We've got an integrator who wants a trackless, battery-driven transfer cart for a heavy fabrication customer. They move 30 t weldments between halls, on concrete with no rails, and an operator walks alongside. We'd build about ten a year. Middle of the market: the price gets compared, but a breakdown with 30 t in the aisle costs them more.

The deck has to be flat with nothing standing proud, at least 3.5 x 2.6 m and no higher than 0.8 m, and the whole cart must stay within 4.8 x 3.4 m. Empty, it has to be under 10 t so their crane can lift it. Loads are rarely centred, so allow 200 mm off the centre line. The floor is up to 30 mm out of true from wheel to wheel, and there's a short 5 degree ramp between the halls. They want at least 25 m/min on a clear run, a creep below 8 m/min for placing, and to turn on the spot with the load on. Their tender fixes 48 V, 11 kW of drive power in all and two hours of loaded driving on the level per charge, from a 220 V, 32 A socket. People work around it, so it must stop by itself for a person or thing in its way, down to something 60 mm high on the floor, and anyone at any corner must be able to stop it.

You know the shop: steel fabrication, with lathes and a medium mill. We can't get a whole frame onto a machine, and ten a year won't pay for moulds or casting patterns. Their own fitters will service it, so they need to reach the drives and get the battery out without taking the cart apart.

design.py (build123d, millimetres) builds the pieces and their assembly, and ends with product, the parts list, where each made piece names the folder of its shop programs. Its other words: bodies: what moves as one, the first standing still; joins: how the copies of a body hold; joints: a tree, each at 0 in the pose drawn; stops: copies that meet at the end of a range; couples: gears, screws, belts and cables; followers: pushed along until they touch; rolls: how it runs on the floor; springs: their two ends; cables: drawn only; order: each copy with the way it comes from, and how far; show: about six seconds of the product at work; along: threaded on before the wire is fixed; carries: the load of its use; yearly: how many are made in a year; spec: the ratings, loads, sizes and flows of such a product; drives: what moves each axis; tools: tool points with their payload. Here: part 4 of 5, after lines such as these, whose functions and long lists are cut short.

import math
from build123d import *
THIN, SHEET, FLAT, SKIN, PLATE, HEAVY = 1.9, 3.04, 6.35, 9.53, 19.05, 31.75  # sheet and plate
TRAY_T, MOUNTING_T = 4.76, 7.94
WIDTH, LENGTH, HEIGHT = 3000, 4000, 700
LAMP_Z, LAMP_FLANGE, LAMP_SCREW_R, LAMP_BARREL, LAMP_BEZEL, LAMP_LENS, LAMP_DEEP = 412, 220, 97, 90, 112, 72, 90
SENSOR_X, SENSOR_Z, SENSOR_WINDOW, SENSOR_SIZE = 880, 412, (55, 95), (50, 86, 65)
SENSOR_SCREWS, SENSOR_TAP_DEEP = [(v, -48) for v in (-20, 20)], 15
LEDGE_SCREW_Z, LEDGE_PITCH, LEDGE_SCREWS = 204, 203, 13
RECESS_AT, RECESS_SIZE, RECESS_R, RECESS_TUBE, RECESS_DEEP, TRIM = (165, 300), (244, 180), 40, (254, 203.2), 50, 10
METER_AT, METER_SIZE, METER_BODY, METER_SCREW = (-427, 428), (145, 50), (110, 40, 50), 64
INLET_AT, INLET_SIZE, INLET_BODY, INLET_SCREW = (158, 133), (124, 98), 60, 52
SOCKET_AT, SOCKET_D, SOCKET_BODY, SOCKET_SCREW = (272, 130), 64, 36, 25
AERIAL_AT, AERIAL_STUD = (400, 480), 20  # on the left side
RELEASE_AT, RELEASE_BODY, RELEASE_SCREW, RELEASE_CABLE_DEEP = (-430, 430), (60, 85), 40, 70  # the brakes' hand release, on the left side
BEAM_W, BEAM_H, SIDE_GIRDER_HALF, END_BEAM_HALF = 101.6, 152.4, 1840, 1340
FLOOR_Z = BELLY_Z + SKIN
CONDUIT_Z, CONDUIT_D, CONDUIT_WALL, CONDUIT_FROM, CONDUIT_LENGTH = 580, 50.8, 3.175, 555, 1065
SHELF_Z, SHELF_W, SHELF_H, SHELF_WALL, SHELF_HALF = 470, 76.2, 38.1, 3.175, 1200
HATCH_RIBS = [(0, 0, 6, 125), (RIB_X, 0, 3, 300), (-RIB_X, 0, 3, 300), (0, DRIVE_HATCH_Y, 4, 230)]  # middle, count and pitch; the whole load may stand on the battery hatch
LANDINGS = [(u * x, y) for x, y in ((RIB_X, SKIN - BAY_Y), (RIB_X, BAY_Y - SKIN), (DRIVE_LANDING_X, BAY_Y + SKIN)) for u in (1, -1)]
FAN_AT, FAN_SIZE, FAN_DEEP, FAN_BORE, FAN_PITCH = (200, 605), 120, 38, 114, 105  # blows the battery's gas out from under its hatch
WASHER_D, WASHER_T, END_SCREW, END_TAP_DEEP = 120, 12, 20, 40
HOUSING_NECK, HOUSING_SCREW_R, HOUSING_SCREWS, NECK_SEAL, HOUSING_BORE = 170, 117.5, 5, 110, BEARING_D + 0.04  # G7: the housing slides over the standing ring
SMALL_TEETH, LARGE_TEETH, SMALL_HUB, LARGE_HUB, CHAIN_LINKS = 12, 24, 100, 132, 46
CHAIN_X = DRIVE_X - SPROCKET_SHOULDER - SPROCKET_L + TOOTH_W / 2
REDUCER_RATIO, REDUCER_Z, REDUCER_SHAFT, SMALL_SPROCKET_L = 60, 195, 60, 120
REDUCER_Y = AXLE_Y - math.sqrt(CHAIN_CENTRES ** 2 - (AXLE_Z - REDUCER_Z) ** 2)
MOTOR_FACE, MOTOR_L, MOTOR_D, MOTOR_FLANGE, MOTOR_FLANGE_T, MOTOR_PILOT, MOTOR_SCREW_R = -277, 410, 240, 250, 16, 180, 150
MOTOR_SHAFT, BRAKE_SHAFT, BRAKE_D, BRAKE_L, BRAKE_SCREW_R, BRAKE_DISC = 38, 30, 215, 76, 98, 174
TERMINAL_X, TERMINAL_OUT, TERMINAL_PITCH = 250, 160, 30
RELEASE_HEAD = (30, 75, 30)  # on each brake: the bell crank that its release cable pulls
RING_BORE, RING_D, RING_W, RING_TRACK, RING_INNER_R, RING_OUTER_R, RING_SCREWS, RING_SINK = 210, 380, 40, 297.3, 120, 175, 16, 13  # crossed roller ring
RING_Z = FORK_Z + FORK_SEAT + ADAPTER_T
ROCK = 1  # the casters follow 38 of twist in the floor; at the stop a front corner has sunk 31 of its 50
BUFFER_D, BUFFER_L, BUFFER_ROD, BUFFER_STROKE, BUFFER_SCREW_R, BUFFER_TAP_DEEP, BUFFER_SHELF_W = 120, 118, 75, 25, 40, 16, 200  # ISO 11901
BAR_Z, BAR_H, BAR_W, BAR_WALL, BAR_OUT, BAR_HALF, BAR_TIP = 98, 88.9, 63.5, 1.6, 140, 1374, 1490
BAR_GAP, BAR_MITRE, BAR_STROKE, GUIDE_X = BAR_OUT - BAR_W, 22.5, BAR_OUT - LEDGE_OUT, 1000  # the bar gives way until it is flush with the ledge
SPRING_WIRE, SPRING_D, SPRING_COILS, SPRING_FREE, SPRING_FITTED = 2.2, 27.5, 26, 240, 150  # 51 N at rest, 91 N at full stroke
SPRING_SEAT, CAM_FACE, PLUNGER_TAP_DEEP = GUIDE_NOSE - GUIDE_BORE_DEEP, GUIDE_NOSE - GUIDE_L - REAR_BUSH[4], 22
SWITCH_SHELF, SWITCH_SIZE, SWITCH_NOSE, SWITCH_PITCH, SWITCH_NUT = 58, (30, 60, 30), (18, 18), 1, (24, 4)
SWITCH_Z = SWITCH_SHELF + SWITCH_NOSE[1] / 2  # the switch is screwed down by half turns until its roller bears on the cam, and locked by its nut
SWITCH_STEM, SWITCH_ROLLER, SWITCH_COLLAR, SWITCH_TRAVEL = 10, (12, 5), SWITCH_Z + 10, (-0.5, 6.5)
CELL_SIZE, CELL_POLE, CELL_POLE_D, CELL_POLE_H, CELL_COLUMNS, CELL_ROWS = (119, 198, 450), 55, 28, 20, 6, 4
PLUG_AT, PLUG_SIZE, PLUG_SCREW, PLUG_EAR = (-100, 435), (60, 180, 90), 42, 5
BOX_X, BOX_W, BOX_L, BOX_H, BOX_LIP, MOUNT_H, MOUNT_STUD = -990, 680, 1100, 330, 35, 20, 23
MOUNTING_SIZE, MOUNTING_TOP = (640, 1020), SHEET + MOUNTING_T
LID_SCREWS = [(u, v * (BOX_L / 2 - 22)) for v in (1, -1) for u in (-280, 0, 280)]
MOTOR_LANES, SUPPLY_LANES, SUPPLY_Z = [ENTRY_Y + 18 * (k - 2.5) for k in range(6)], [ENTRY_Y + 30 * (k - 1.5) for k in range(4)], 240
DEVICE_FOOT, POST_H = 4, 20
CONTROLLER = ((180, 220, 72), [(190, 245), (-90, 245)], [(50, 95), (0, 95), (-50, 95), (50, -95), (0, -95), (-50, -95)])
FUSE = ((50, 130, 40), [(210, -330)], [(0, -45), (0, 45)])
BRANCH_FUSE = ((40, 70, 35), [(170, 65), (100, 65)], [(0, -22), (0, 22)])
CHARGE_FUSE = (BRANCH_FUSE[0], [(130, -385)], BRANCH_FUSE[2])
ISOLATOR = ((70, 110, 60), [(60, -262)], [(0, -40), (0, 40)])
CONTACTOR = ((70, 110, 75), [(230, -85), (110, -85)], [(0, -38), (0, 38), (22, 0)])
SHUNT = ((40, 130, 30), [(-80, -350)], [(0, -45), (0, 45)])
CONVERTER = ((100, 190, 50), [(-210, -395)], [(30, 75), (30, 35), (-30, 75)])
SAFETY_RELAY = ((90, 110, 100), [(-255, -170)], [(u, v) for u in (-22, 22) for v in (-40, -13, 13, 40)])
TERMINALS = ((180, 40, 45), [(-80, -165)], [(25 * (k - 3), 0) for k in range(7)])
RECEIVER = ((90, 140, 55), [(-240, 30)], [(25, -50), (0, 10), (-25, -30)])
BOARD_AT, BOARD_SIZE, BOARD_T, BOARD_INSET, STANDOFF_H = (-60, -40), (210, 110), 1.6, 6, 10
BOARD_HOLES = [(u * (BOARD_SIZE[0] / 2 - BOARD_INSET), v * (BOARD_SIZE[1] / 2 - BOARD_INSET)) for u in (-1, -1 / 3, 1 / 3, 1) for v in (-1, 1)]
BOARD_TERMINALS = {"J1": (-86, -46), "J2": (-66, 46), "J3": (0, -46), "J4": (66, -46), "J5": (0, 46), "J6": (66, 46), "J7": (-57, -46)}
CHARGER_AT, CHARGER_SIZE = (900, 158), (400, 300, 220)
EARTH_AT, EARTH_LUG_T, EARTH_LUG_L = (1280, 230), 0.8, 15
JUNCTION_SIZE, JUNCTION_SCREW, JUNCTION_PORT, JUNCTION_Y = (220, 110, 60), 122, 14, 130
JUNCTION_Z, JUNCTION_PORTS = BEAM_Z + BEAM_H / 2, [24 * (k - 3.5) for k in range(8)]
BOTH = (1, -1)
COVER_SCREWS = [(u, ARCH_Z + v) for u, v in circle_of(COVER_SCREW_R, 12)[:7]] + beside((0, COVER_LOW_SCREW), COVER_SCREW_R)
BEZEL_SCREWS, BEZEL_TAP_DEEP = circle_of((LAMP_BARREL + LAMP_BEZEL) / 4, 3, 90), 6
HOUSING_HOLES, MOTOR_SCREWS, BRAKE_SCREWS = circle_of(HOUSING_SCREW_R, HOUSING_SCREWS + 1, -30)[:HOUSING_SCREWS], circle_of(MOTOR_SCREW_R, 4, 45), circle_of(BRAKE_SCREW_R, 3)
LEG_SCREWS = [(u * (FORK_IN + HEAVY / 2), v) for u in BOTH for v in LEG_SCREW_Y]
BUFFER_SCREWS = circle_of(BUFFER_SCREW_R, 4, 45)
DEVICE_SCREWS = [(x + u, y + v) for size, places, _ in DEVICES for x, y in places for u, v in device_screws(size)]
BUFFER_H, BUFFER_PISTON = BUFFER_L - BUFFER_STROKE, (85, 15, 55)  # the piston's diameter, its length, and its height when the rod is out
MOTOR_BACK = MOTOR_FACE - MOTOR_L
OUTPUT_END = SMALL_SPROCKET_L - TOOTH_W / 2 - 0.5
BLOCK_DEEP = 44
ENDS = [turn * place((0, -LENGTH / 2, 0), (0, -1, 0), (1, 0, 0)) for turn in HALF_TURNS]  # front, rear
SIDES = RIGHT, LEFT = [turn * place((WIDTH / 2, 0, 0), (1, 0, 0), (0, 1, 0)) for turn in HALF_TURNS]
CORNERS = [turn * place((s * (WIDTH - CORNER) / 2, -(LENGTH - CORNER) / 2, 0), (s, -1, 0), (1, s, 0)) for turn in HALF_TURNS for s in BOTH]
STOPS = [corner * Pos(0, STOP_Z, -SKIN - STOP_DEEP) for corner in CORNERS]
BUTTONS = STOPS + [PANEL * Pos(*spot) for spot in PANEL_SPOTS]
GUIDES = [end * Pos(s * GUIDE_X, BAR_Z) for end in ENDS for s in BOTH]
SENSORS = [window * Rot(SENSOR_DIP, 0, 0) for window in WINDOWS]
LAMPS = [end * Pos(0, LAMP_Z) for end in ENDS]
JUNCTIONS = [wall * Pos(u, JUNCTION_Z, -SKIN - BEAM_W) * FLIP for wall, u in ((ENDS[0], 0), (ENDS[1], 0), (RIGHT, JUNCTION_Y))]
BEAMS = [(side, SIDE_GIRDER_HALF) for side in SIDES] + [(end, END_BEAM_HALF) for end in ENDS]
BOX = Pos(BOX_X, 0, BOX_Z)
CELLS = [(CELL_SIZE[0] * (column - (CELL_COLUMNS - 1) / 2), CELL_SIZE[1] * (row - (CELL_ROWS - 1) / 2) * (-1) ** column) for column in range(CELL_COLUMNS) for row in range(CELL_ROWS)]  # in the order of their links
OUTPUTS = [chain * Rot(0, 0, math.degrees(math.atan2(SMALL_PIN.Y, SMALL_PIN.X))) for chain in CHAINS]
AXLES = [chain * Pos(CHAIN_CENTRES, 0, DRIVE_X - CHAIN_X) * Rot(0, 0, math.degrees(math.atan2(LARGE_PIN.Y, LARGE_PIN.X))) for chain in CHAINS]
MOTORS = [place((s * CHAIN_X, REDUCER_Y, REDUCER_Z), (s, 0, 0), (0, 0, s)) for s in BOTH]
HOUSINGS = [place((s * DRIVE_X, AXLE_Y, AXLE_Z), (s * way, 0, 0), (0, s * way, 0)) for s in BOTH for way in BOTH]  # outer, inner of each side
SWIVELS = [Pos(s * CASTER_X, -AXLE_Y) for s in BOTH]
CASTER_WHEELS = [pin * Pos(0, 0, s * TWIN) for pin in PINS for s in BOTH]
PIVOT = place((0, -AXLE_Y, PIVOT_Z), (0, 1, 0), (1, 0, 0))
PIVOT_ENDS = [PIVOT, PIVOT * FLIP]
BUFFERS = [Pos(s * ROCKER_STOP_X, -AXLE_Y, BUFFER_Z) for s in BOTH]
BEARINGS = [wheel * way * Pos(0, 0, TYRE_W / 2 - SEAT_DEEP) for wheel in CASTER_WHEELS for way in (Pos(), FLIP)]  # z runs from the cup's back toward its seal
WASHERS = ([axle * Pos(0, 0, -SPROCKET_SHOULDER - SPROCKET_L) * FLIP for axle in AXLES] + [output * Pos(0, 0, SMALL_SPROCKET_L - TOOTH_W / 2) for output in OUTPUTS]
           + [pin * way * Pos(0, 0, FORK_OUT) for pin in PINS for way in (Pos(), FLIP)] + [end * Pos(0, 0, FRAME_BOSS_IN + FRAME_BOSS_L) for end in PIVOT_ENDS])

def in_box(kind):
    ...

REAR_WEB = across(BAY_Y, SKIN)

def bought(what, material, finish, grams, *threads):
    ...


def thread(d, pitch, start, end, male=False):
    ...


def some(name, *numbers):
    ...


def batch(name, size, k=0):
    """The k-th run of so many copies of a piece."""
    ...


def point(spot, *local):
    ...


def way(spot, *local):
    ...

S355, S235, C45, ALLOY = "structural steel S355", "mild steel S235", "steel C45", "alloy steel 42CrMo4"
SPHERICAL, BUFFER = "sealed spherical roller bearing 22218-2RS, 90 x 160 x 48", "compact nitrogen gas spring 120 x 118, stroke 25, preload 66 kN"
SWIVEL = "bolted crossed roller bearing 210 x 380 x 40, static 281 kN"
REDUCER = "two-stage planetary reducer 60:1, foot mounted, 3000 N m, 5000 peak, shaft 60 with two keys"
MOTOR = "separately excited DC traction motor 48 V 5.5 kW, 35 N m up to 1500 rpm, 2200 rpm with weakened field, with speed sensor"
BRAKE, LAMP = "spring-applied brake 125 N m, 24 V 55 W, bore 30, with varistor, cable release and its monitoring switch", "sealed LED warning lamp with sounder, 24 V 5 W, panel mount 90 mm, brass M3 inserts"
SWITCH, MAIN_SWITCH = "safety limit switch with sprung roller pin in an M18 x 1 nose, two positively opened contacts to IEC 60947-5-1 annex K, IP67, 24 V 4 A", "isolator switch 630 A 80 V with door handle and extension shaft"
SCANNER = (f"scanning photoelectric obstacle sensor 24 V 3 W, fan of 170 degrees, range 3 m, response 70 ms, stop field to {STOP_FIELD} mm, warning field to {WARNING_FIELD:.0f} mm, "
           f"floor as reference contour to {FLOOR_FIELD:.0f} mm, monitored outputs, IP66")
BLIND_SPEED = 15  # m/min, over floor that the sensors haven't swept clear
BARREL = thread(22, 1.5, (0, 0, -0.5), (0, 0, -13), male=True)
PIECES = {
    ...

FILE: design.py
    "Buffer rod": bought(BUFFER, "steel", "ground steel", 2300),
    "Wheel key": bought("parallel key DIN 6885 A 28 x 16 x 125", C45, "steel", 420),
    "Sprocket key": bought("parallel key DIN 6885 A 22 x 14 x 100", C45, "steel", 230),
    "Swivel outer ring": bought(SWIVEL, "bearing steel", "ground steel", 11895),
    "Swivel inner ring": bought(SWIVEL, "bearing steel", "ground steel", 9405),
    "Pivot bush": bought("flanged bronze bush with graphite plugs 80 x 100 x 67.5", "bronze", "bronze", 1750),
    "Front bush": bought("flanged composite bush 35 x 39 x 26, PTFE lined", "PTFE on bronze", "bronze", 52),
    "Rear bush": bought("flanged composite bush 20 x 23 x 21.5, PTFE lined", "PTFE on bronze", "bronze", 19),
    "Small sprocket": bought("sprocket 24B-1, 12 teeth, hardened, bore 60, two keyways 18", C45, "steel", 5900),
    "Large sprocket": bought("sprocket 24B-1, 24 teeth, hardened, bore 85, two keyways 22", C45, "steel", 15800),
    "Chain": bought("roller chain 24B-1, simplex, 46 pitches with a cottered connecting link, breaks at 160 kN", "steel", "grey steel", 12400),
    "Reducer case": bought(REDUCER, "cast iron", "#27568f paint", 52000, *[thread(12, 1.75, (u, v, MOTOR_FACE), (u, v, MOTOR_FACE + 20)) for u, v in MOTOR_SCREWS]),
    "Reducer output": bought(REDUCER, "steel", "steel", 14000, thread(END_SCREW, 2.5, (0, 0, OUTPUT_END), (0, 0, OUTPUT_END - END_TAP_DEEP))),
    "Reducer input": bought(REDUCER, "steel", "steel", 1900),
    "Motor stator": bought(MOTOR, "steel", "#c0381e paint", 56000, *[thread(8, 1.25, (u, v, MOTOR_BACK), (u, v, MOTOR_BACK + 20)) for u, v in BRAKE_SCREWS]),
    "Motor rotor": bought(MOTOR, "steel and copper", "copper", 26000),
    "Brake body": bought(BRAKE, "steel", "zinc steel", 13500),
    "Brake disc": bought(BRAKE, "steel", "black", 1300),
    "Cell": bought("gel lead-acid traction cell 2 V 480 Ah, 198 x 119 x 470", "PP", "#4f9a45 plastic", 31000),
    "Battery plug": bought("keyed battery connector pair 640 A 150 V, DIN 43589", "PC", "#2458b0 plastic", 1900),
    "Battery fan": bought("sealed brushless axial fan 120 x 120 x 38, 24 V 5 W, 150 m3/h", "PBT-GF30", "black plastic", 300),
    "Release handle": bought("hold-to-release handle for two Bowden cables, with cylinder lock and spring return, no latch", "steel", "black paint", 1100),
    "Charger": bought("battery charger 220 V AC in, 48 V 60 A out, with 20 A mains fuse, 24 V fan output and drive interlock", "aluminium", "aluminium", 18000),
    "Motor controller": bought("programmable DC motor controller 48 V, 150 A rated, limited to 280 A peak, with field and brake outputs, a key input with precharge, "
                               f"and a speed cutback input set to {BLIND_SPEED} m/min", "aluminium", "black", 3900),
    "Main fuse": bought("strip fuse 500 A 80 V in its holder", "PA6-GF30", "white plastic", 300),
    "Branch fuse": bought("bolt-down fuse 250 A 70 V in its holder", "PA6-GF30", "white plastic", 120),
    "Charge fuse": bought("bolt-down fuse 80 A 70 V in its holder", "PA6-GF30", "white plastic", 120),
    "Isolator": bought(MAIN_SWITCH, "PA6-GF30", "grey plastic", 800),
    "Isolator handle": bought(MAIN_SWITCH, "steel", "red plastic", 520),
    "Contactor": bought("main contactor 600 A 48 V, coil 24 V 4 W with economiser, with mirror contact", "PA6-GF30", "black plastic", 1400),
    "Shunt": bought("current shunt 600 A 60 mV on its base", "brass", "brass", 600),
    "Converter": bought("DC-DC converter 48 V to 24 V 300 W, fused", "aluminium", "aluminium", 1100),
    "Safety relay": bought("configurable two-channel safety relay 24 V, 36 inputs, 8 outputs of 2 A and 2 fused ones of 4 A, off in 20 ms", "PA6", "yellow plastic", 650),
    "Terminal strip": bought("two-tier terminal blocks 1.5 mm2 on a rail, 80 ways, one fused at 1 A for the meter and two at 3 A for the controllers' key inputs", "PA6", "grey plastic", 450),
    "Receiver": bought("radio remote control receiver 24 V, 8 outputs and two safety contacts for stop and lost link", "PA6", "orange plastic", 550),
    "Aerial": bought("low-profile radio aerial with M16 stud", "ASA", "black plastic", 70, thread(16, 2, (0, 0, 0), (0, 0, -AERIAL_STUD), male=True)),
    "Junction box": bought("junction box IP65 with 8 keyed sockets", "PC", "grey plastic", 700),
    "Cable entry": bought("split cable entry frame with strain-relief inserts", "PA6", "black plastic", 180),
    "Conduit bush": bought("push-in rubber grommet for a tube of 44.5 bore", "rubber", "black rubber", 30),
    "Web grommet": bought("rubber grommet for a hole of 100 in 10 mm plate", "rubber", "black rubber", 45),
    "Box mount": bought("rubber buffer mount 30 x 20 M8, two studs 23 mm", "steel", "black", 50,
                        thread(8, 1.25, (0, 0, 0), (0, 0, -MOUNT_STUD), male=True), thread(8, 1.25, (0, 0, MOUNT_H), (0, 0, MOUNT_H + MOUNT_STUD), male=True)),
    "Limit switch": bought(SWITCH, "zinc", "#2458b0 paint", 220, thread(SWITCH_NOSE[0], SWITCH_PITCH, (0, 0, 0), (0, 0, -SWITCH_NOSE[1]), male=True)),
    "Switch pin": bought(SWITCH, "stainless steel", "stainless steel", 20),
    "Switch nut": bought("thin panel nut M18x1, hexagon 24, 4 thick, brass", "brass", "nickel", 9, thread(SWITCH_NOSE[0], SWITCH_PITCH, (0, 0, 0), (0, 0, SWITCH_NUT[1]))),
    "Photo sensor": bought(SCANNER, "ABS", "black plastic", 220,
                           *[thread(5, 0.8, (SENSOR_SIZE[0] / 2, v, w), (SENSOR_SIZE[0] / 2 - SENSOR_TAP_DEEP, v, w)) for v, w in SENSOR_SCREWS]),
    "Lamp body": bought(LAMP, "ABS", "black plastic", 380, *[thread(3, 0.5, (u, v, 0), (u, v, BEZEL_TAP_DEEP)) for u, v in BEZEL_SCREWS]),
    "Lamp lens": bought(LAMP, "PC", "#b5342a plastic", 35),
    "Stop button": bought("emergency stop button 22 mm, 40 mm head, twist release", "PA6", "#c8463c plastic", 28, BARREL),
    "Pilot lamp": bought("pilot lamp 22 mm, LED 24 V", "PC", "green plastic", 14, BARREL),
    "Reset button": bought("push button 22 mm, momentary", "PA6", "#2458b0 plastic", 16, BARREL),
    "Key switch": bought("key switch 22 mm: off and on", "zinc", "chrome", 40, BARREL),
    "Selector": bought("selector switch 22 mm, 2 positions", "PA6", "black plastic", 18, BARREL),
    "Contact block": bought("contact and lamp block 24 V 6 A with M22 fixing ring", "PA6", "grey plastic", 32, thread(22, 1.5, (0, 0, 0), (0, 0, -12))),
    "Battery meter": bought("panel battery meter 48 V", "ABS", "black plastic", 160),
    "Charge inlet": bought("mains inlet 220 V 32 A with spring lid and earth contact", "PA6", "#b8964a plastic", 240),
    "Pendant socket": bought("keyed panel socket, 12 poles, 24 V 5 A", "PA6", "black plastic", 70),
    "Edge trim": bought("rubber edge trim, 780 long", "rubber EPDM", "black rubber", 70),
    "Side reflector": bought("self-adhesive reflector 236 x 80", "acrylic", "#a8280f plastic", 65),
    "Standoff": bought("hexagon standoff M3 x 10, male and female", "brass", "brass", 2, thread(3, 0.5, (0, 0, 0), (0, 0, -6), male=True), thread(3, 0.5, (0, 0, STANDOFF_H), (0, 0, STANDOFF_H - 7))),
    "Lock washer": bought("wedge-locking washer pair M20, DIN 25201", "steel", "zinc steel", 8),
    "Bar pin": bought("coiled spring pin ISO 8750 8 x 45, standard duty", "spring steel", "blackened steel", 11),

    "Earth lug": bought("crimp ring terminal M6, 1.5-2.5 mm2, uninsulated", "copper", "tin", 1),
    "Lid nut": {"bought": "ISO4032 M5", "finish": "steel"},
    **{name: {"bought": size} for name, size in (("Jack nut", "ISO4032 M16"), ("Aerial nut", "ISO4035 M16"), ("Entry nut", "ISO4032 M5"), ("Mount nut", "ISO7040 M8"),
                                                 ("Dowel", "ISO2338 16x40"), ("Foot washer", "ISO7089 M16"))},
    **{name: {"bought": size, "finish": "blackened steel"} for size, names in {
        "ISO10642 M8x30": ["Hatch screw"], "ISO7380 M8x12": ["Cover screw"], "ISO7380 M6x12": ["Ledge screw", "Lamp screw", "Bar screw"], "ISO7380 M4x12": ["Fitting screw", "Handle screw"],
        "ISO4762 M3x6": ["Board screw"], "ISO4762 M3x8": ["Bezel screw"], "ISO4762 M5x10": ["Plug screw", "Device screw"], "ISO4762 M5x12": ["Lid screw"],
        "ISO4762 M5x16": ["Sensor screw"], "ISO4762 M5x20": ["Entry screw"], "ISO4762 M6x12": ["Junction screw"], "ISO4762 M6x10": ["Earth screw"], "ISO4762 M8x12": ["Guard screw", "Charger screw", "Chain cover screw"],
        "ISO4762 M8x20": ["Guide screw"], "ISO4762 M8x90": ["Brake screw"], "ISO4762 M4x45": ["Fan screw"], "ISO4762 M10x20": ["Cam screw"], "ISO4762 M10x55": ["Buffer screw"],
        "ISO4762 M12x35": ["Motor screw"], "ISO4762 M12x50": ["Ring screw"], "ISO4762 M12x55": ["Fork screw"], "ISO4762 M16x45": ["Leg screw"], "ISO4762 M16x50": ["Housing screw"],
        "ISO4026 M16x16": ["Hatch plug"],
        "ISO4017 M16x60": ["Foot bolt"], "ISO4017 M16x120": ["Jack screw"], "ISO4762 M20x45": ["Carrier bolt", "End screw"]}.items() for name in names},
}

# ---------------------------------------------------------------- what moves
HANDS, FACES, SHAFT_END = ("right", "left"), ("front", "rear"), ("End washer", "Lock washer", "End screw")
TWINS = ["right outer caster wheel", "right inner caster wheel", "left inner caster wheel", "left outer caster wheel"]
BODIES = {"frame": [],
          "rocker": [copy for name in ("Rocker web", "Rocker flange", "Rocker wall", "Buffer shelf", "Buffer shim", "Buffer body", "Ring seat", "Rocker boss", "Pivot bush", "Swivel outer ring") for copy in batch(name, 2)]
                    + batch("Ring screw", 2 * RING_SCREWS) + batch("Seat rib", 4) + batch("Buffer screw", 2 * len(BUFFER_SCREWS))}
JOINTS = [{"name": "rocker", "type": "hinge", "on": "frame", "moves": "rocker", "at": point(PIVOT, 0, 0, 0), "axis": [0, 1, 0], "range": [-ROCK, ROCK],
           "holds_by": "load"}]  # the floor under its two casters moves it, against a buffer
COUPLES, DRIVES = [], []
MOTOR_TORQUE, MOTOR_RPM, OVERLOAD, EFFICIENCY = 35, 2200, 2.1, 0.92  # 26 m/min, with weakened field; at 17 m/min and below the motors give their full torque
RATIO = REDUCER_RATIO * LARGE_TEETH / SMALL_TEETH
for k, hand in enumerate(HANDS):
    n = k + 1
    wheel, output, rotor, swivel = f"{hand} wheel", f"{hand} reducer", f"{hand} rotor", f"{hand} swivel"
    BODIES[wheel] = ([f"{name}-{n}" for name in ("Axle", "Large sprocket", *SHAFT_END)]
                     + [copy for name in ("Wheel key", "Sprocket key", "Drive core", "Tyre band", "Tyre tread", "Axle bearing inner", "Spacer ring") for copy in batch(name, 2, k)])
    BODIES[output] = [f"Reducer output-{n}", f"Small sprocket-{n}"] + [f"{name}-{n + 2}" for name in SHAFT_END]
    BODIES[rotor] = [f"Motor rotor-{n}", f"Reducer input-{n}", f"Brake disc-{n}"]
    BODIES[swivel] = ([f"{name}-{n}" for name in ("Swivel inner ring", "Swivel adapter", "Fork plate", "Caster pin")] + batch("Fork leg", 2, k) + batch("Fork screw", RING_SCREWS, k)
                      + batch("Bearing cone", 4, k) + batch("Spacer ring", 4, n) + batch("Cone sleeve", 2, k) + batch("Leg screw", len(LEG_SCREWS), k)
                      + [copy for name in SHAFT_END for copy in batch(name, 2, k + 2)])
    JOINTS += [{"name": name, "type": "hinge", "on": "frame", "moves": name, "at": point(spot, 0, 0, 0), "axis": [1, 0, 0]} for name, spot in ((wheel, AXLES[k]), (output, OUTPUTS[k]), (rotor, MOTORS[k] * Pos(0, 0, MOTOR_FACE)))]
    JOINTS.append({"name": swivel, "type": "hinge", "on": "rocker", "moves": swivel, "at": point(SWIVELS[k], 0, 0, RING_Z), "axis": [0, 0, 1]})
    BODIES[f"{hand} buffer"] = [f"Buffer rod-{n}"]
    JOINTS.append({"name": f"{hand} buffer", "type": "slide", "on": "rocker", "moves": f"{hand} buffer", "at": point(BUFFERS[k], 0, 0, BUFFER_H), "axis": [0, 0, -1], "range": [0, BUFFER_STROKE]})
    COUPLES += [{"follows": output, "drive": wheel, "between": [f"Small sprocket-{n}", f"Large sprocket-{n}"], "belt": f"Chain-{n}", "ratio": LARGE_TEETH / SMALL_TEETH},
                {"follows": rotor, "drive": output, "ratio": REDUCER_RATIO, "between": [f"Reducer input-{n}", f"Reducer output-{n}"], "unit": True}]
    DRIVES.append({"joint": wheel, "by": [f"Motor stator-{n}", f"Motor rotor-{n}"], "rated": round(MOTOR_TORQUE * RATIO * EFFICIENCY), "peak": round(MOTOR_TORQUE * RATIO * EFFICIENCY * OVERLOAD),
                   "speed": round(MOTOR_RPM * 6 / RATIO), "brake": True})
for k, twin in enumerate(TWINS):
    BODIES[twin] = [f"Caster core-{k + 1}", f"Tyre band-{k + 5}", f"Tyre tread-{k + 5}"] + batch("Bearing cup", 2, k) + batch("Hub seal", 2, k)
    JOINTS.append({"name": twin, "type": "hinge", "on": f"{HANDS[k // 2]} swivel", "moves": twin, "at": point(CASTER_WHEELS[k], 0, 0, 0), "axis": [1, 0, 0]})
for k, face in enumerate(FACES):
    BODIES[f"{face} bar"] = [f"Touch bar-{k + 1}"] + batch("Bar screw", 4, k) + [copy for name in ("Bar wing", "Wing cap", "Bar socket", "Plunger", "Switch cam", "Cam screw", "Bar pin") for copy in batch(name, 2, k)]
    # Struck at one end, a bar also swings up to 2 degrees on its pins; here it slides straight with both plungers
    JOINTS.append({"name": f"{face} bar", "type": "slide", "on": "frame", "moves": f"{face} bar", "at": point(ENDS[k], 0, BAR_Z, 0), "axis": way(ENDS[k], 0, 0, -1), "range": [0, BAR_STROKE]})
for k, guide in enumerate(GUIDES):
    BODIES[f"switch {k + 1}"] = [f"Switch pin-{k + 1}"]
    JOINTS.append({"name": f"switch {k + 1}", "type": "slide", "on": "frame", "moves": f"switch {k + 1}", "at": point(guide, 0, SWITCH_COLLAR, CAM_FACE), "axis": [0, 0, 1], "range": list(SWITCH_TRAVEL)})

# ---------------------------------------------------------------- joins
# Welds are MAG: fillets, but vees dressed flush at the skin's and the deck's seams; a deck panel meets its bay web from the side away from the hatch.
# Screws from M12 up are grade 10.9. Those without a lock washer or lock nut are set with medium thread locker.
DECK_PANELS = ["Deck panel-1", "Rear deck panel-1"]
WELDS = [(f"{web}-{n}", f"{girder}-{m}") for web in ("Pivot web", "Drive web", "Bay web") for n in (1, 2) for girder in ("Main girder", "Side girder") for m in (1, 2)]
for k in range(2):
    n = k + 1
    middle_skirt, end_webs, deck = ("Control skirt-1", "Plain skirt-1")[k], batch(("Pivot web", "Drive web")[k], 2), DECK_PANELS[k]
    WELDS += [(f"End beam-{n}", other) for other in batch("Main girder", 2)]
    WELDS += [(f"Frame boss-{n}", f"Pivot web-{n}"), (f"Rocker stop-{n}", f"Main girder-{n}"), (f"Cable shelf-{n}", f"End panel-{n}"), ("Belly plate-1", f"Bay web-{n}")]
    WELDS += [(f"Pivot web-{n}", other) for other in batch("Pivot tie", 2) + batch("Pivot rib", 2, k)] + [(f"Pivot tie-{n}", "Deck panel-1")]
    WELDS += [(f"Drive pad-{n}", other) for other in batch("Drive web", 2) + batch("Pad rib", 2, k) + [f"Side girder-{n}"]]
    WELDS += [(f"Reducer pad-{n}", other) for other in ("Bay web-2", "Drive web-1", f"Main girder-{n}")]
    WELDS += [(f"Conduit-{n}", other) for other in end_webs + [f"Bay web-{n}"]]
    WELDS += [(deck, other) for other in end_webs + batch("Main girder", 2) + batch("Side girder", 2) + batch("Lifting lug", 2, k) + [f"End beam-{n}", f"Bay web-{n}", f"End panel-{n}"]]
    WELDS += [(skirt, other) for skirt in batch("Wheel skirt", 2, k) for other in (f"Side girder-{n}", middle_skirt)]
    WELDS += [(middle_skirt, f"Side girder-{n}"), (middle_skirt, "Belly plate-1"), (f"End panel-{n}", f"End beam-{n}")]
    WELDS += [(f"End panel-{n}", other) for other in batch("Sensor bracket", 2, k) + batch("Corner plate", 2, k)]
    WELDS += [(f"Touch bar-{n}", wing) for wing in batch("Bar wing", 2, k)]
    WELDS += [(f"Carrier plate-{n}", other) for other in batch("Cheek", 2, k)] + [(f"Guard band-{n}", other) for other in batch("Guard side", 2, k)]
    WELDS += [(wall, other) for wall in batch("Guard wall", 2, k) for other in (f"Guard baffle-{n}", f"Drive pad-{n}", f"Reducer pad-{n}")]
    WELDS += [(f"Rocker web-{n}", other) for other in batch("Rocker flange", 2) + batch("Rocker wall", 2) + batch("Buffer shelf", 2) + batch("Ring seat", 2) + batch("Seat rib", 4) + [f"Rocker boss-{n}"]]
    WELDS += [(f"Rocker wall-{n}", other) for other in batch("Rocker flange", 2) + [f"Ring seat-{n}"]] + [(f"Ring seat-{n}", rib) for rib in batch("Seat rib", 2, k)]
    WELDS += [("Battery tray-1", f"Tray end-{n}"), ("Control box-1", f"Box end-{n}")] + [(f"Box end-{n}", other) for other in batch("Lid nut", 3, k)]
for n, skirt in zip(range(1, 5), (2, 3, 4, 1)):
    WELDS += [(f"Corner plate-{n}", other) for other in (f"Lifting lug-{n}", f"Stop pocket-{n}", f"Wheel skirt-{skirt}")] + [(f"Stop pocket-{n}", f"Stop plate-{n}"), (f"Bar wing-{n}", f"Wing cap-{n}")]
HATCHES, FRAME_BEAMS = ["Battery hatch-1", *batch("Side hatch", 2), "Drive hatch-1"], batch("Side girder", 2) + batch("End beam", 2)
RIB_HATCHES = [lid for lid, (*_, count, _) in zip(HATCHES, HATCH_RIBS) for _ in range(count)]
RIBS = {lid: [f"Hatch rib-{k + 1}" for k, owner in enumerate(RIB_HATCHES) if owner == lid] for lid in HATCHES}
WELDS += [(lid, rib) for lid in HATCHES for rib in RIBS[lid]] + [(beam, cap) for k, beam in enumerate(FRAME_BEAMS) for cap in batch("Beam cap", 2, k)]
WELDS += [pair for name in ("Girder cap", "Tray guide") for pair in zip(some("Main girder", 1, 2, 2, 1), batch(name, 4))]
WELDS += list(zip(some("Bay web", 1, 1, 2, 2, 2, 2), batch("Hatch landing", len(LANDINGS))))
WELDS += [("Control skirt-1", "Panel pocket-1"), ("Panel pocket-1", "Control panel-1")]

CORES = batch("Drive core", 4) + batch("Caster core", 4)
BEARING_SEATS = [core for core in batch("Caster core", 4) for _ in BOTH]
PRESSED = [*zip(batch("Tyre band", 8), CORES), *zip(batch("Bearing cup", 8), BEARING_SEATS), *zip(batch("Hub seal", 8), BEARING_SEATS),
           *zip(batch("Drive core", 4), some("Axle", 1, 1, 2, 2)),
           *zip(batch("Axle bearing inner", 4), some("Axle", 1, 1, 2, 2)), *zip(batch("Sealing cap", 2), some("Bearing housing", 1, 3)), *zip(batch("Axle seal", 2), some("Bearing housing", 2, 4)),
           *zip(batch("Pivot bush", 2), batch("Rocker boss", 2)), *zip(batch("Front bush", 4), batch("Guide housing", 4)), *zip(batch("Rear bush", 4), batch("Guide housing", 4)),
           *zip(batch("Dowel", 4), some("Drive pad", 1, 1, 2, 2)), *zip(batch("Conduit bush", 4), some("Conduit", 1, 1, 2, 2)), *zip(batch("Bar pin", 4), batch("Plunger", 4))]
JOINS = ([[*pair, "weld"] for pair in WELDS] + [[*pair, "press"] for pair in PRESSED] + [[cell, "Battery tray-1", "rests"] for cell in batch("Cell", len(CELLS))]
         + [["Battery tray-1", "Belly plate-1", "rests"]]
         + [[name, "Control skirt-1", "glue"] for name in ("Label plate-1", "Rating plate-1", "Side reflector-1", "Edge trim-1")] + [[f"Lamp lens-{n}", f"Lamp body-{n}", "glue"] for n in (1, 2)])  # the lamp comes sealed


# ---------------------------------------------------------------- order of assembly
def put(copies, source=None, travel=100):
    step = {"put": [copies] if isinstance(copies, str) else copies}
    return {**step, "from": list(source), "travel": travel} if source else step


def led(copies, *path):
    return {"put": [copies] if isinstance(copies, str) else copies, "path": [list(move) for move in path]}


def group(name, *steps):
    return {"group": name, "steps": list(steps)}


def out(spot, sign=1):
    return way(spot, 0, 0, sign)


ABOVE, BELOW = (0, 0, 1), (0, 0, -1)
ORDER = [put(batch("Main girder", 2))]
for n in (1, 2):  # the frame
    ORDER += [group(f"pivot web {n}", put(f"Pivot web-{n}"), put(f"Frame boss-{n}", out(PIVOT_ENDS[n - 1]))), put(f"@pivot web {n}", BELOW, 700)]
ORDER += [put(batch("Drive web", 2) + batch("Bay web", 2), BELOW, 700), put(batch("Rocker stop", 2), BELOW, 400), put(batch("Tray guide", 4), ABOVE, 400)]
for k, s in enumerate(BOTH):
    n = k + 1
    ORDER += [put(f"Reducer pad-{n}", ABOVE, 400), put(f"Side girder-{n}", ABOVE, 200), put(f"Conduit-{n}", out(ENDS[k]), 1500), put(f"End beam-{n}", ABOVE, 200),
              group(f"pad {n}", put(f"Drive pad-{n}"), put(batch("Pad rib", 2, k), ABOVE, 200)), put(f"@pad {n}", BELOW, 700),
              put(batch("Guard wall", 2, k), BELOW, 500), put(f"Guard baffle-{n}", BELOW, 500)]
ORDER += [put(batch("Girder cap", 2, k), out(end)) for k, end in enumerate(ENDS)]
ORDER += [put(f"Beam cap-{2 * k + j + 1}", way(wall, s, 0, 0), 20) for k, (wall, _) in enumerate(BEAMS) for j, s in enumerate(BOTH)]
ORDER += [put(batch("Pivot tie", 2), ABOVE, 400), put(batch("Pivot rib", 4), ABOVE, 700), put(batch("Hatch landing", len(LANDINGS)), ABOVE)]
ORDER += [put("Belly plate-1", BELOW), put(DECK_PANELS, ABOVE)]
ORDER += [put(f"Lifting lug-{k + 1}", out(corner), 500) for k, corner in enumerate(CORNERS)]
ORDER += [group("control skirt", put("Control skirt-1"), put("Panel pocket-1", out(RIGHT, -1)), put("Control panel-1", out(RIGHT, -1))), put("@control skirt", out(RIGHT), 200), put("Plain skirt-1", out(LEFT))]
for k, end in enumerate(ENDS):
    n = k + 1
    ORDER += [put(batch("Wheel skirt", 2, k), out(SIDES[k])),
              group(f"end {n}", put(f"End panel-{n}"), put([f"Cable shelf-{n}"] + batch("Sensor bracket", 2, k), out(end, -1))), put(f"@end {n}", out(end), 200)]
for k, corner in enumerate(CORNERS):
    n = k + 1
    ORDER += [group(f"corner {n}", put(f"Corner plate-{n}"), put(f"Stop pocket-{n}", out(corner, -1)), put(f"Stop plate-{n}", out(corner, -1))), put(f"@corner {n}", out(corner), 300)]


def tyre(n, source):
    return put([f"Tyre band-{n}", f"Tyre tread-{n}"], source, 200)


def bearing(k):
    source = out(BEARINGS[k])
    return [put([f"Bearing cup-{k + 1}", f"Bearing cone-{k + 1}"], source), put(f"Hub seal-{k + 1}", source), put(f"Spacer ring-{k + 5}", source)]


def end_washer_steps(k):
    return [put(f"{name}-{k + 1}", out(WASHERS[k]), 80) for name in SHAFT_END]


ROCKER_STEPS = [put("Rocker web-1"), put("Rocker boss-1", (0, 1, 0)), put(batch("Rocker wall", 2) + batch("Buffer shelf", 2), (0, -1, 0)), put(batch("Ring seat", 2), (0, -1, 0)),
                put("Rocker web-2", (0, -1, 0)), put("Rocker boss-2", (0, -1, 0)), put(batch("Seat rib", 4), ABOVE), put("Rocker flange-1", ABOVE, 400), put("Rocker flange-2", BELOW),
                put("Pivot bush-1", (0, 1, 0)), put("Pivot bush-2", (0, -1, 0))]
for k, s in enumerate(BOTH):  # rocker and casters
    n = k + 1
    ROCKER_STEPS += [put(f"Buffer shim-{n}", ABOVE, 500), put([f"Buffer body-{n}", f"Buffer rod-{n}"], ABOVE, 500), put(batch("Buffer screw", len(BUFFER_SCREWS), k), BELOW, 150)]
    caster = [put(f"Caster pin-{n}")]
    for w, side in zip((2 * k, 2 * k + 1), BOTH):
        caster += [group(f"caster wheel {w + 1}", put(f"Caster core-{w + 1}"), tyre(w + 5, (1, 0, 0)), *bearing(2 * w), put(f"Cone sleeve-{w + 1}", out(BEARINGS[2 * w + 1]), 150), *bearing(2 * w + 1)),
                   put(f"@caster wheel {w + 1}", (side, 0, 0), 250), put(f"Fork leg-{w + 1}", (side, 0, 0)), *end_washer_steps(4 + w)]
    ROCKER_STEPS += [put([f"Swivel outer ring-{n}", f"Swivel inner ring-{n}"], BELOW, 600), put(batch("Ring screw", RING_SCREWS, k), BELOW, 600),
                     group(f"caster {n}", *caster, put(f"Fork plate-{n}", ABOVE), put(batch("Leg screw", len(LEG_SCREWS), k), ABOVE), put(f"Swivel adapter-{n}", ABOVE)),
                     put(f"@caster {n}", BELOW, 600), put(batch("Fork screw", RING_SCREWS, k), ABOVE, 200)]
ORDER += [group("rocker", *ROCKER_STEPS), put("@rocker", BELOW, 700), put(batch("Thrust washer", 2), BELOW, 300), led("Pivot pin-1", (0, 1200, 0), (0, 0, 700))]
for k in (8, 9):
    ORDER += [led(f"{name}-{k + 1}", way(WASHERS[k], 0, 0, 80), (0, 0, -300)) for name in SHAFT_END]

for k, s in enumerate(BOTH):  # wheel units and gear motors
    n, outward, inward = k + 1, (s, 0, 0), (-s, 0, 0)
    wheel_set = [put(f"Axle-{n}"), put(batch("Wheel key", 2, k), way(AXLES[k], 1, 0, 0))]
    for w, source in ((2 * k + 1, outward), (2 * k + 2, inward)):
        wheel_set += [group(f"drive wheel {w}", put(f"Drive core-{w}"), tyre(w, outward)), put(f"@drive wheel {w}", source, 400), put(f"Spacer ring-{w}", source, 250),
                      put([f"Axle bearing outer-{w}", f"Axle bearing inner-{w}"], source, 250)]
    unit = [put(f"Carrier plate-{n}"), put(batch("Cheek", 2, k), BELOW), group(f"wheel set {n}", *wheel_set), put(f"@wheel set {n}", BELOW, 500)]
    for h, closure in ((2 * k, f"Sealing cap-{n}"), (2 * k + 1, f"Axle seal-{n}")):
        unit += [group(f"housing {h + 1}", put(f"Bearing housing-{h + 1}"), put(closure, out(HOUSINGS[h])), put(f"Housing shim-{h + 1}", out(HOUSINGS[h], -1))),
                 put(f"@housing {h + 1}", out(HOUSINGS[h]), 300), put(batch("Housing screw", HOUSING_SCREWS, h), out(HOUSINGS[h]), 300)]
    unit += [*[put(f"Sprocket key-{2 * k + j + 1}", way(AXLES[k], side, 0, 0), 60) for j, side in enumerate(BOTH)], put(f"Large sprocket-{n}", inward, 200), *end_washer_steps(k)]
    ORDER += [put(batch("Dowel", 2, k), BELOW, 600), group(f"wheel unit {n}", *unit), put(f"@wheel unit {n}", BELOW, 600), put(batch("Carrier bolt", 4, k), BELOW, 600),
              group(f"gear motor {n}", put([f"Reducer case-{n}", f"Reducer output-{n}", f"Reducer input-{n}"]), put([f"Motor stator-{n}", f"Motor rotor-{n}"], inward, 150),
                    put(batch("Motor screw", 4, k), inward, 500), put([f"Brake body-{n}", f"Brake disc-{n}"], inward), put(batch("Brake screw", 3, k), inward, 120),
                    put(f"Small sprocket-{n}", outward, 150), *end_washer_steps(k + 2)),
              put(f"@gear motor {n}", BELOW, 400), put(batch("Nut bar", 2, k), BELOW, 350), put(batch("Foot washer", 4, k), ABOVE, 400), put(batch("Foot bolt", 4, k), ABOVE, 450),
              {"put": [f"Chain-{n}"], "in_place": "opened"},
              group(f"jack {n}", put(f"Jack screw-{n}"), put(f"Jack nut-{n}", (0, -1, 0), 130)), led(f"@jack {n}", (0, 140, 0), (0, 0, 400)),
              group(f"guard {n}", put(f"Guard band-{n}"), put(f"Guard side-{2 * k + 1}", (1, 0, 0)), put(f"Guard side-{2 * k + 2}", (-1, 0, 0))), put(f"@guard {n}", BELOW, 550),
              put(batch("Guard screw", 4, k), BELOW, 550), put(f"Chain cover-{n}", ABOVE, 400), put(batch("Chain cover screw", 2, k), ABOVE, 400)]

for k, guide in enumerate(GUIDES):  # touch bars and end fittings
    n, outward, inward = k + 1, out(guide), out(guide, -1)
    ORDER += [group(f"guide {n}", put(f"Guide housing-{n}"), put(f"Front bush-{n}", outward), put(f"Rear bush-{n}", inward), put(f"Switch bracket-{n}", inward, 200)),
              led(f"@guide {n}", way(guide, 0, 0, -60), (0, 0, -250)), led(batch("Guide screw", 4, k), way(guide, 0, 0, -210), (0, 0, -250)),
              put(f"Bar spring-{n}", outward, 250), put(f"Plunger-{n}", outward, 350), put(f"Bar socket-{n}", outward), put(f"Bar pin-{n}", ABOVE, 80),
              led(f"Switch cam-{n}", way(guide, 0, 0, -90), (0, 0, -250)), led(f"Cam screw-{n}", way(guide, 0, 0, -40), (0, 0, -250)),
              group(f"bar switch {n}", put([f"Limit switch-{n}", f"Switch pin-{n}"]), put(f"Switch nut-{n}", BELOW, 50)), led(f"@bar switch {n}", (0, 0, 30), way(guide, 0, 0, -70), (0, 0, -300)),
              put(f"Photo sensor-{n}", out(SENSORS[k]), 200), led(batch("Sensor screw", 2, k), way(SENSORS[k], 20, 0, 0), way(guide, 0, 0, -150), (0, 0, -500)),
              put(f"Stop button-{n}", out(CORNERS[k]), 200), led(f"Contact block-{n}", way(CORNERS[k], 0, 0, -40), (0, 0, -450))]
for k, end in enumerate(ENDS):
    n, outward = k + 1, out(end)
    ORDER += [group(f"bar {n}", put(f"Touch bar-{n}"), *[put(f"{name}-{2 * k + j + 1}", way(end, s, 0, 0)) for j, s in enumerate(BOTH) for name in ("Bar wing", "Wing cap")]),
              put(f"@bar {n}", outward, 250), put(batch("Bar screw", 4, k), outward), put(f"Ledge-{n}", outward, 200), put(batch("Ledge screw", LEDGE_SCREWS, k), outward, 200),
              group(f"lamp {n}", put(f"Lamp flange-{n}"), put([f"Lamp body-{n}", f"Lamp lens-{n}"], outward, 120), put(batch("Bezel screw", len(BEZEL_SCREWS), k), out(end, -1), 120)),
              put(f"@lamp {n}", outward, 300), put(batch("Lamp screw", 4, k), outward, 200),
              led(f"Conduit bush-{2 * k + 1}", way(end, 0, 0, -40), (0, 0, 200)), led(f"Conduit bush-{2 * k + 2}", way(end, 0, 0, 60), (0, 0, -700)),
              led(f"Junction box-{n}", way(end, 0, 0, -40), (0, 0, -700)), led(batch("Junction screw", 2, k), way(end, 0, 0, -100), (0, 0, -700))]

CONTROLS = ["Stop button-5", "Pilot lamp-1", "Reset button-1", "Key switch-1", "Selector-1"]
ORDER += [put(CONTROLS + ["Battery meter-1", "Charge inlet-1", "Pendant socket-1", "Label plate-1", "Rating plate-1", "Side reflector-1", "Edge trim-1"], out(RIGHT), 150),
          put(batch("Fitting screw", 6), out(RIGHT)), put("Aerial-1", out(LEFT)), led("Aerial nut-1", (150, 0, 0), (0, 0, 300)), led(some("Contact block", 5, 6, 7, 8, 9), (-120, 0, 0), (0, 0, 500)),
          put("Junction box-3", ABOVE, 250), led(batch("Junction screw", 2, 2), (-100, 0, 0), (0, 0, 200)), led(batch("Web grommet", 2), (0, -40, 0), (0, 0, 600)),
          led("Web grommet-3", (0, -40, 0), (250, 0, 0), (0, 0, 400)), led("Battery fan-1", (0, -60, 0), (0, 0, 200)), led(batch("Fan screw", 4), (0, -80, 0), (0, 0, 200)),
          put("Charger-1", ABOVE, 700), put(batch("Charger screw", 4), ABOVE, 700), put(["Earth lug-1"] + batch("Box mount", 4), ABOVE, 700), put("Earth screw-1", ABOVE, 700), put(batch("Mount nut", 4, 1), BELOW),
          group("control box", put("Control box-1"), put(batch("Box end", 2), ABOVE, 400), *[led(batch("Lid nut", 3, k), (0, -s * 40, 0), (0, 0, 100)) for k, s in enumerate(BOTH)],
                put(batch("Cable entry", 2), (1, 0, 0)), put(batch("Entry screw", 4), (1, 0, 0)), led(batch("Entry nut", 4), (-60, 0, 0), (0, 0, 300))),
          group("electrics", put("Mounting plate-1"),
                put([copy for name in ("Motor controller", "Contactor", "Branch fuse") for copy in batch(name, 2)]
                    + [f"{name}-1" for name in ("Main fuse", "Charge fuse", "Isolator", "Shunt", "Converter", "Safety relay", "Terminal strip", "Receiver")]
                    + batch("Standoff", len(BOARD_HOLES)), ABOVE, 200),
                put(batch("Device screw", len(DEVICE_SCREWS)), ABOVE, 200), put("Relay board-1", ABOVE, 200), put(batch("Board screw", len(BOARD_HOLES)), ABOVE, 200)),
          put("@control box", ABOVE, 700), put("@electrics", ABOVE, 700), put(batch("Mount nut", 4), ABOVE, 700), put("Box lid-1", ABOVE, 400), put(batch("Lid screw", len(LID_SCREWS)), ABOVE, 400),
          group("battery", put("Battery tray-1"), put("Tray end-1", (0, -1, 0)), put("Tray end-2", (0, 1, 0)), put("Battery plug-1", (0, -1, 0)), put(batch("Plug screw", 2), (0, -1, 0)),
                *[put(cell, ABOVE, 550) for cell in batch("Cell", len(CELLS))]),
          put("@battery", ABOVE, 700), put(["Isolator handle-1", "Release handle-1"], out(LEFT), 600), put(batch("Handle screw", 4), out(LEFT))]
for k, hatch_copy in enumerate(HATCHES):
    ORDER += [group(f"hatch {k + 1}", put(hatch_copy), put(RIBS[hatch_copy], BELOW)), put(f"@hatch {k + 1}", ABOVE), put(batch("Hatch screw", 4, k) + batch("Hatch plug", 2, k), ABOVE)]
for k, side in enumerate(SIDES):
    ORDER += [put(batch("Wheel cover", 2, k), out(side)), put(batch("Cover screw", 2 * len(COVER_SCREWS), k), out(side))]


# ---------------------------------------------------------------- cables
def lead(d, finish, *corners):
    """A cable along straight runs, with bends of a little over three diameters."""
    corners = [Vector(*corner) for corner in corners]
    runs = [(b - a).normalized() for a, b in zip(corners, corners[1:])]
    through = [(corners[0], runs[0])]
    for corner, before, after in zip(corners[1:], runs, runs[1:]):
        reach = 3.1 * d * math.tan(math.radians(before.get_angle(after)) / 2)
        through += [(corner - before * reach, before), (corner + after * reach, after)]
    through.append((corners[-1], runs[-1]))
    return {"d": d, "finish": finish, "through": [["frame", [round(v, 2) for v in spot], [round(v, 4) for v in run]] for spot, run in through]}


def hop(d, finish, start, end, z, *by):
    return lead(d, finish, start, *[(*spot[:2], z) for spot in (start, *by, end)], end)


def post(kind, number, copy=0):
    return point(in_box(kind)[copy], *kind[2][number], kind[0][2] + POST_H)


def terminal(name):
    return point(BOX * Pos(*BOARD_AT) * Pos(0, 3), *BOARD_TERMINALS[name], MOUNTING_TOP + STANDOFF_H + BOARD_T)


def socket(box, number):
    return point(JUNCTIONS[box], -JUNCTION_PORTS[number], -JUNCTION_SIZE[1] / 2 - JUNCTION_PORT, JUNCTION_SIZE[2] / 2)


def level(spot, z):
    return (*spot[:2], z)


def pole(k, sign):
    """The pole by which the current leaves (-1) or enters (1) the k-th cell."""
    return (CELLS[k][0], CELLS[k][1] + sign * CELL_POLE * (-1) ** (k // CELL_ROWS), FLOOR_Z + TRAY_T + CELL_SIZE[2] + CELL_POLE_H)


def link(k):
    """From the k-th cell's pole straight to the next one's."""
    start, end = (Vector(spot) - Vector(0, 0, CELL_POLE_H - MAIN / 2 - 0.5) for spot in (pole(k, 1), pole(k + 1, -1)))
    inset = (end - start).normalized() * CELL_POLE_D / 2
    return lead(MAIN, POWER, start + inset, end - inset)


RED, POWER, SIGNAL, ORANGE = "red rubber", "black rubber", "grey rubber", "orange rubber"
MAIN, BRANCH, CHARGE, SIDE_TRUNK, TRUNK, WIRE, BOWDEN = 21, 14, 9, 16, 12, 6, 7  # 120 mm2, 50 mm2, 16 mm2, 34 x 0.75 mm2, 18 x 1 mm2, 4 x 0.75 mm2, brake release
PLUG_TOP, PLUG_FOOT = ([(PLUG_AT[0], -y, PLUG_AT[1] + s * PLUG_SIZE[1] / 2) for y in SUPPLY_LANES[:2]] for s in BOTH)
CABLES = [link(k) for k in range(len(CELLS) - 1)]
CABLES += [hop(MAIN, RED, pole(0, -1), PLUG_TOP[0], 625), hop(MAIN, POWER, pole(len(CELLS) - 1, 1), PLUG_TOP[1], 650)]
for start, end, finish in zip(PLUG_FOOT, (post(FUSE, 0), post(SHUNT, 0)), (RED, POWER)):
    CABLES.append(lead(MAIN, finish, start, level(start, SUPPLY_Z), (end[0] + 70, start[1], SUPPLY_Z), level(end, SUPPLY_Z), end))
CHARGER_FRONT, CHARGER_REAR = (CHARGER_AT[1] - s * CHARGER_SIZE[1] / 2 for s in BOTH)
for j, (finish, way_in) in enumerate(((RED, [(post(CHARGE_FUSE, 0)[0] + 70, -MOTOR_LANES[0]), post(CHARGE_FUSE, 0)]),
                                      (POWER, [(BOX_X - 15, -MOTOR_LANES[1]), (BOX_X - 15, post(SHUNT, 1)[1]), post(SHUNT, 1)]))):
    x = CHARGER_AT[0] + TERMINAL_PITCH * j
    CABLES.append(lead(CHARGE, finish, *[level(spot, REDUCER_Z) for spot in [(x, CHARGER_FRONT), (x, -MOTOR_LANES[j]), *way_in]], way_in[-1]))
CABLES += [hop(MAIN, RED, post(FUSE, 1), post(ISOLATOR, 0), 260), hop(MAIN, RED, post(ISOLATOR, 1), post(CONTACTOR, 0), 275), hop(MAIN, RED, post(CONTACTOR, 1), post(CONTACTOR, 0, 1), 275),
           hop(CHARGE, RED, post(CHARGE_FUSE, 1), post(FUSE, 1), 205),
           lead(10, ORANGE, point(RIGHT, *INLET_AT, -60), (CHARGER_AT[0] + CHARGER_SIZE[0] / 2, *INLET_AT)),
           lead(3.6, "green and yellow plastic", *[point(RIGHT, INLET_AT[0] + 18, INLET_AT[1], w) for w in (-60, -130)], (WIDTH / 2 - 130, EARTH_AT[1], INLET_AT[1]),
                (WIDTH / 2 - 130, EARTH_AT[1], FLOOR_Z + 2), (EARTH_AT[0] + EARTH_LUG_L, EARTH_AT[1], FLOOR_Z + 2)),
           lead(WIRE, SIGNAL, (CHARGER_AT[0] + CHARGER_SIZE[0] / 2, RECESS_AT[0] + 8, 270), level(point(BUTTONS[6], 8, 0, -200), 270), point(BUTTONS[6], 8, 10, -200), point(BUTTONS[6], 8, 10, -SHEET - BLOCK_DEEP)),
           lead(WIRE, SIGNAL, *[point(REAR_WEB, u, v, SKIN + FAN_DEEP / 2) for u, v in ((FAN_AT[0] + FAN_SIZE / 2, FAN_AT[1]), (310, FAN_AT[1]), (310, 270), (CHARGER_AT[0], 270))], (CHARGER_AT[0], CHARGER_REAR, 270))]
for k, s in enumerate(BOTH):
    CABLES += [hop(BRANCH, RED, post(CONTACTOR, 1, 1), post(BRANCH_FUSE, 0, k), 250), hop(BRANCH, RED, post(BRANCH_FUSE, 1, k), post(CONTROLLER, 3, k), 250),
               hop(BRANCH, POWER, post(SHUNT, 1), post(CONTROLLER, 5, k), 305 + 20 * k), hop(8, SIGNAL, terminal(("J6", "J5")[k]), post(CONTROLLER, 4, k), 275 - 35 * k),
               hop(WIRE, SIGNAL, post(SAFETY_RELAY, 1 + k), post(CONTACTOR, 2, k), 385 + 10 * k), hop(WIRE, RED, post(SAFETY_RELAY, 6 + k), post(CONTROLLER, 1, k), 355 + 10 * k),
               hop(WIRE, RED, post(TERMINALS, 6), post(CONTROLLER, 4, k), 290 - 25 * k),
               hop(WIRE, SIGNAL, post(SAFETY_RELAY, 6 + k), post(CONTROLLER, 4, k), 375)]  # speed cutback
    for j, (d, finish) in enumerate(((BRANCH, ORANGE), (TRUNK, SIGNAL), (BRANCH, ORANGE))):
        x, lane, end = s * TERMINAL_X + TERMINAL_PITCH * (1 - j), MOTOR_LANES[3 * k + j], post(CONTROLLER, j, k)
        CABLES.append(lead(d, finish, (x, REDUCER_Y - TERMINAL_OUT, REDUCER_Z), (x, lane, REDUCER_Z), (end[0], lane, REDUCER_Z), (end[0], end[1] + 8, REDUCER_Z)))
    CABLES.append(lead(WIRE, SIGNAL, *[point(MOTORS[k], 0, v, w) for v, w in ((BRAKE_D / 2, MOTOR_BACK - 25), (140, MOTOR_BACK - 25), (140, TERMINAL_X - CHAIN_X - 55))]))
    head = point(MOTORS[k], s * RELEASE_HEAD[0] / 2, BRAKE_D / 2 + RELEASE_HEAD[1] - 15, MOTOR_BACK - BRAKE_L + RELEASE_HEAD[2] / 2)
    start, high, low = point(LEFT, RELEASE_AT[0] - RELEASE_BODY[0] / 2 + 2, RELEASE_AT[1] + s * 10, -RELEASE_CABLE_DEEP), RELEASE_AT[1] + s * 10, 286 + s * 6
    CABLES.append(lead(BOWDEN, "black plastic", start, (start[0], head[1], high), (-1200 + s * 10, head[1], high), (-1050 + s * 10, head[1], low), level(head, low), head))
LIE = SHELF_Z + SHELF_WALL + WIRE / 2 + 0.5

for k, end in enumerate(ENDS):
    for j, s in enumerate(BOTH):
        sensor, guide, stop = SENSORS[2 * k + j], GUIDES[2 * k + j], STOPS[2 * k + j]
        tails = [[point(end, s * (SHELF_HALF + 50), LIE, -28), point(stop, 0, 0, -BLOCK_DEEP - 65), point(stop, 0, 0, -SHEET - BLOCK_DEEP)],
                 [point(end, s * GUIDE_X, LIE, -43), point(end, s * GUIDE_X, LIE, CAM_FACE), point(guide, 0, SWITCH_Z + SWITCH_SIZE[1], CAM_FACE)],
                 [point(end, s * SENSOR_X, LIE, -58), point(end, s * SENSOR_X, LIE, -125), point(sensor, 0, 0, -125), point(sensor, 0, 0, -SENSOR_SIZE[2])]]
        for lane, tail in enumerate(tails):
            number = 5 + lane if s > 0 else 2 - lane
            CABLES.append(lead(WIRE, SIGNAL, socket(k, number), level(socket(k, number), LIE), point(end, JUNCTION_PORTS[number], LIE, -28 - 15 * lane), *tail))
    CABLES.append(lead(WIRE, SIGNAL, socket(k, 3), level(socket(k, 3), LAMP_Z), point(LAMPS[k], JUNCTION_PORTS[3], 0, SHEET - LAMP_DEEP)))
    lane, goal = (-1) ** (k + 1) * SUPPLY_LANES[3], post(TERMINALS, 1 - k)
    CABLES.append(lead(TRUNK, SIGNAL, socket(k, 4), level(socket(k, 4), SHELF_Z), point(end, 0, SHELF_Z, -280), point(end, 0, CONDUIT_Z, -280), (0, lane, CONDUIT_Z), (0, lane, SUPPLY_Z),
                       (BOX_X - 120, lane, SUPPLY_Z), (BOX_X - 120, lane * 0.8, 345), level(goal, 345), goal))
SOCKET_BACK, AERIAL_LANE = -SKIN - BEAM_W - JUNCTION_SIZE[2] / 2, SUPPLY_LANES[3] + 25
for number, (spot, deep, d) in enumerate([(button, SHEET + BLOCK_DEEP, WIRE) for button in BUTTONS[4:]] + [(RIGHT * Pos(*SOCKET_AT), 40, TRUNK)], 2):
    end = point(spot, 0, 0, -deep)
    CABLES.append(lead(d, SIGNAL, socket(2, number), level(socket(2, number), 480), (WIDTH / 2 + SOCKET_BACK - 20 * (number % 2), *end[1:]), end))
CABLES += [lead(WIRE, SIGNAL, socket(2, 0), level(socket(2, 0), METER_AT[1]), point(RIGHT, *METER_AT, SOCKET_BACK), point(RIGHT, *METER_AT, -METER_BODY[2])),
           lead(SIDE_TRUNK, SIGNAL, socket(2, 1), level(socket(2, 1), SUPPLY_Z), point(RIGHT, -SUPPLY_LANES[2], SUPPLY_Z, SOCKET_BACK), (BOX_X - 20, -SUPPLY_LANES[2], SUPPLY_Z),
                (BOX_X - 20, -400, 365), level(post(TERMINALS, 5), 365), post(TERMINALS, 5)),
           hop(TRUNK, SIGNAL, post(TERMINALS, 2), post(SAFETY_RELAY, 0), 275, (BOX_X - 160, -250)), hop(8, SIGNAL, post(TERMINALS, 3), terminal("J2"), 215), hop(8, SIGNAL, post(TERMINALS, 4), terminal("J4"), 230),
           hop(WIRE, SIGNAL, post(TERMINALS, 6), post(SHUNT, 1), 200), hop(8, RED, post(TERMINALS, 6), post(ISOLATOR, 1), 225),
           hop(8, RED, post(ISOLATOR, 1), post(CONVERTER, 0), 335), hop(8, POWER, post(SHUNT, 1), post(CONVERTER, 1), 215),
           hop(8, SIGNAL, post(CONVERTER, 2), terminal("J1"), 215, (BOX_X - 190, -260), (BOX_X - 190, -140)), hop(8, RED, post(CONVERTER, 2), post(SAFETY_RELAY, 4), 260),
           hop(8, SIGNAL, terminal("J7"), post(SAFETY_RELAY, 5), 290),
           hop(WIRE, SIGNAL, post(RECEIVER, 2), post(SAFETY_RELAY, 3), 255), hop(8, SIGNAL, post(RECEIVER, 0), terminal("J3"), 225),
           lead(5, POWER, post(RECEIVER, 1), level(post(RECEIVER, 1), 410), (BOX_X + 300, -MOTOR_LANES[4], 410), (BOX_X + 300, -MOTOR_LANES[4], REDUCER_Z), (BOX_X + 400, -MOTOR_LANES[4], REDUCER_Z),
                (BOX_X + 400, -AERIAL_LANE, REDUCER_Z), (BOX_X + 400, -AERIAL_LANE, AERIAL_AT[1]), point(LEFT, *AERIAL_AT, -80), point(LEFT, *AERIAL_AT, -AERIAL_STUD))]

DECK = DECK_PANELS + HATCHES
PAYLOAD, TYRE_RATING = 30000, 5800

product = {
    "name": "Trackless heavy load transfer cart, 30 t",
    "yearly": 10,
    "pieces": PIECES,
    "bodies": BODIES,
    "joins": JOINS,
    "joints": JOINTS,
    "couples": COUPLES,
    "drives": DRIVES,
    "stops": [{"joint": "rocker", "at": -s * ROCK, "between": ["Rocker web-1", f"Rocker stop-{k + 1}"]} for k, s in enumerate(BOTH)]
             + [{"joint": f"{face} bar", "at": at, "between": pair} for k, face in enumerate(FACES)
                for at, pair in ((0, [f"Switch cam-{2 * k + 1}", f"Rear bush-{2 * k + 1}"]), (BAR_STROKE, [f"Bar socket-{2 * k + 1}", f"Front bush-{2 * k + 1}"]))],
    "followers": [{"joint": f"switch {n}", "between": [f"Switch pin-{n}", f"Switch cam-{n}"], "toward": -1} for n in range(1, len(GUIDES) + 1)]
                 + [{"joint": f"{hand} buffer", "between": [f"Buffer rod-{k + 1}", f"Rocker stop-{k + 1}"], "toward": -1} for k, hand in enumerate(HANDS)],
    "springs": [{"copy": f"Bar spring-{k + 1}", "from": ["frame", point(guide, 0, 0, SPRING_SEAT)], "to": [f"{FACES[k // 2]} bar", point(guide, 0, 0, SPRING_SEAT + SPRING_FITTED)]} for k, guide in enumerate(GUIDES)],
    "rolls": {"along": [0, -1, 0], "wheels": [["right wheel", "Tyre tread-1"], ["left wheel", "Tyre tread-3"]] + [[twin, f"Tyre tread-{k + 5}"] for k, twin in enumerate(TWINS)]},
    "tools": [{"on": "Battery hatch-1", "at": [0, 0, HEIGHT], "payload_kg": PAYLOAD}],
    "carries": [{"on": DECK, "newtons": round(9.81 * PAYLOAD)}],
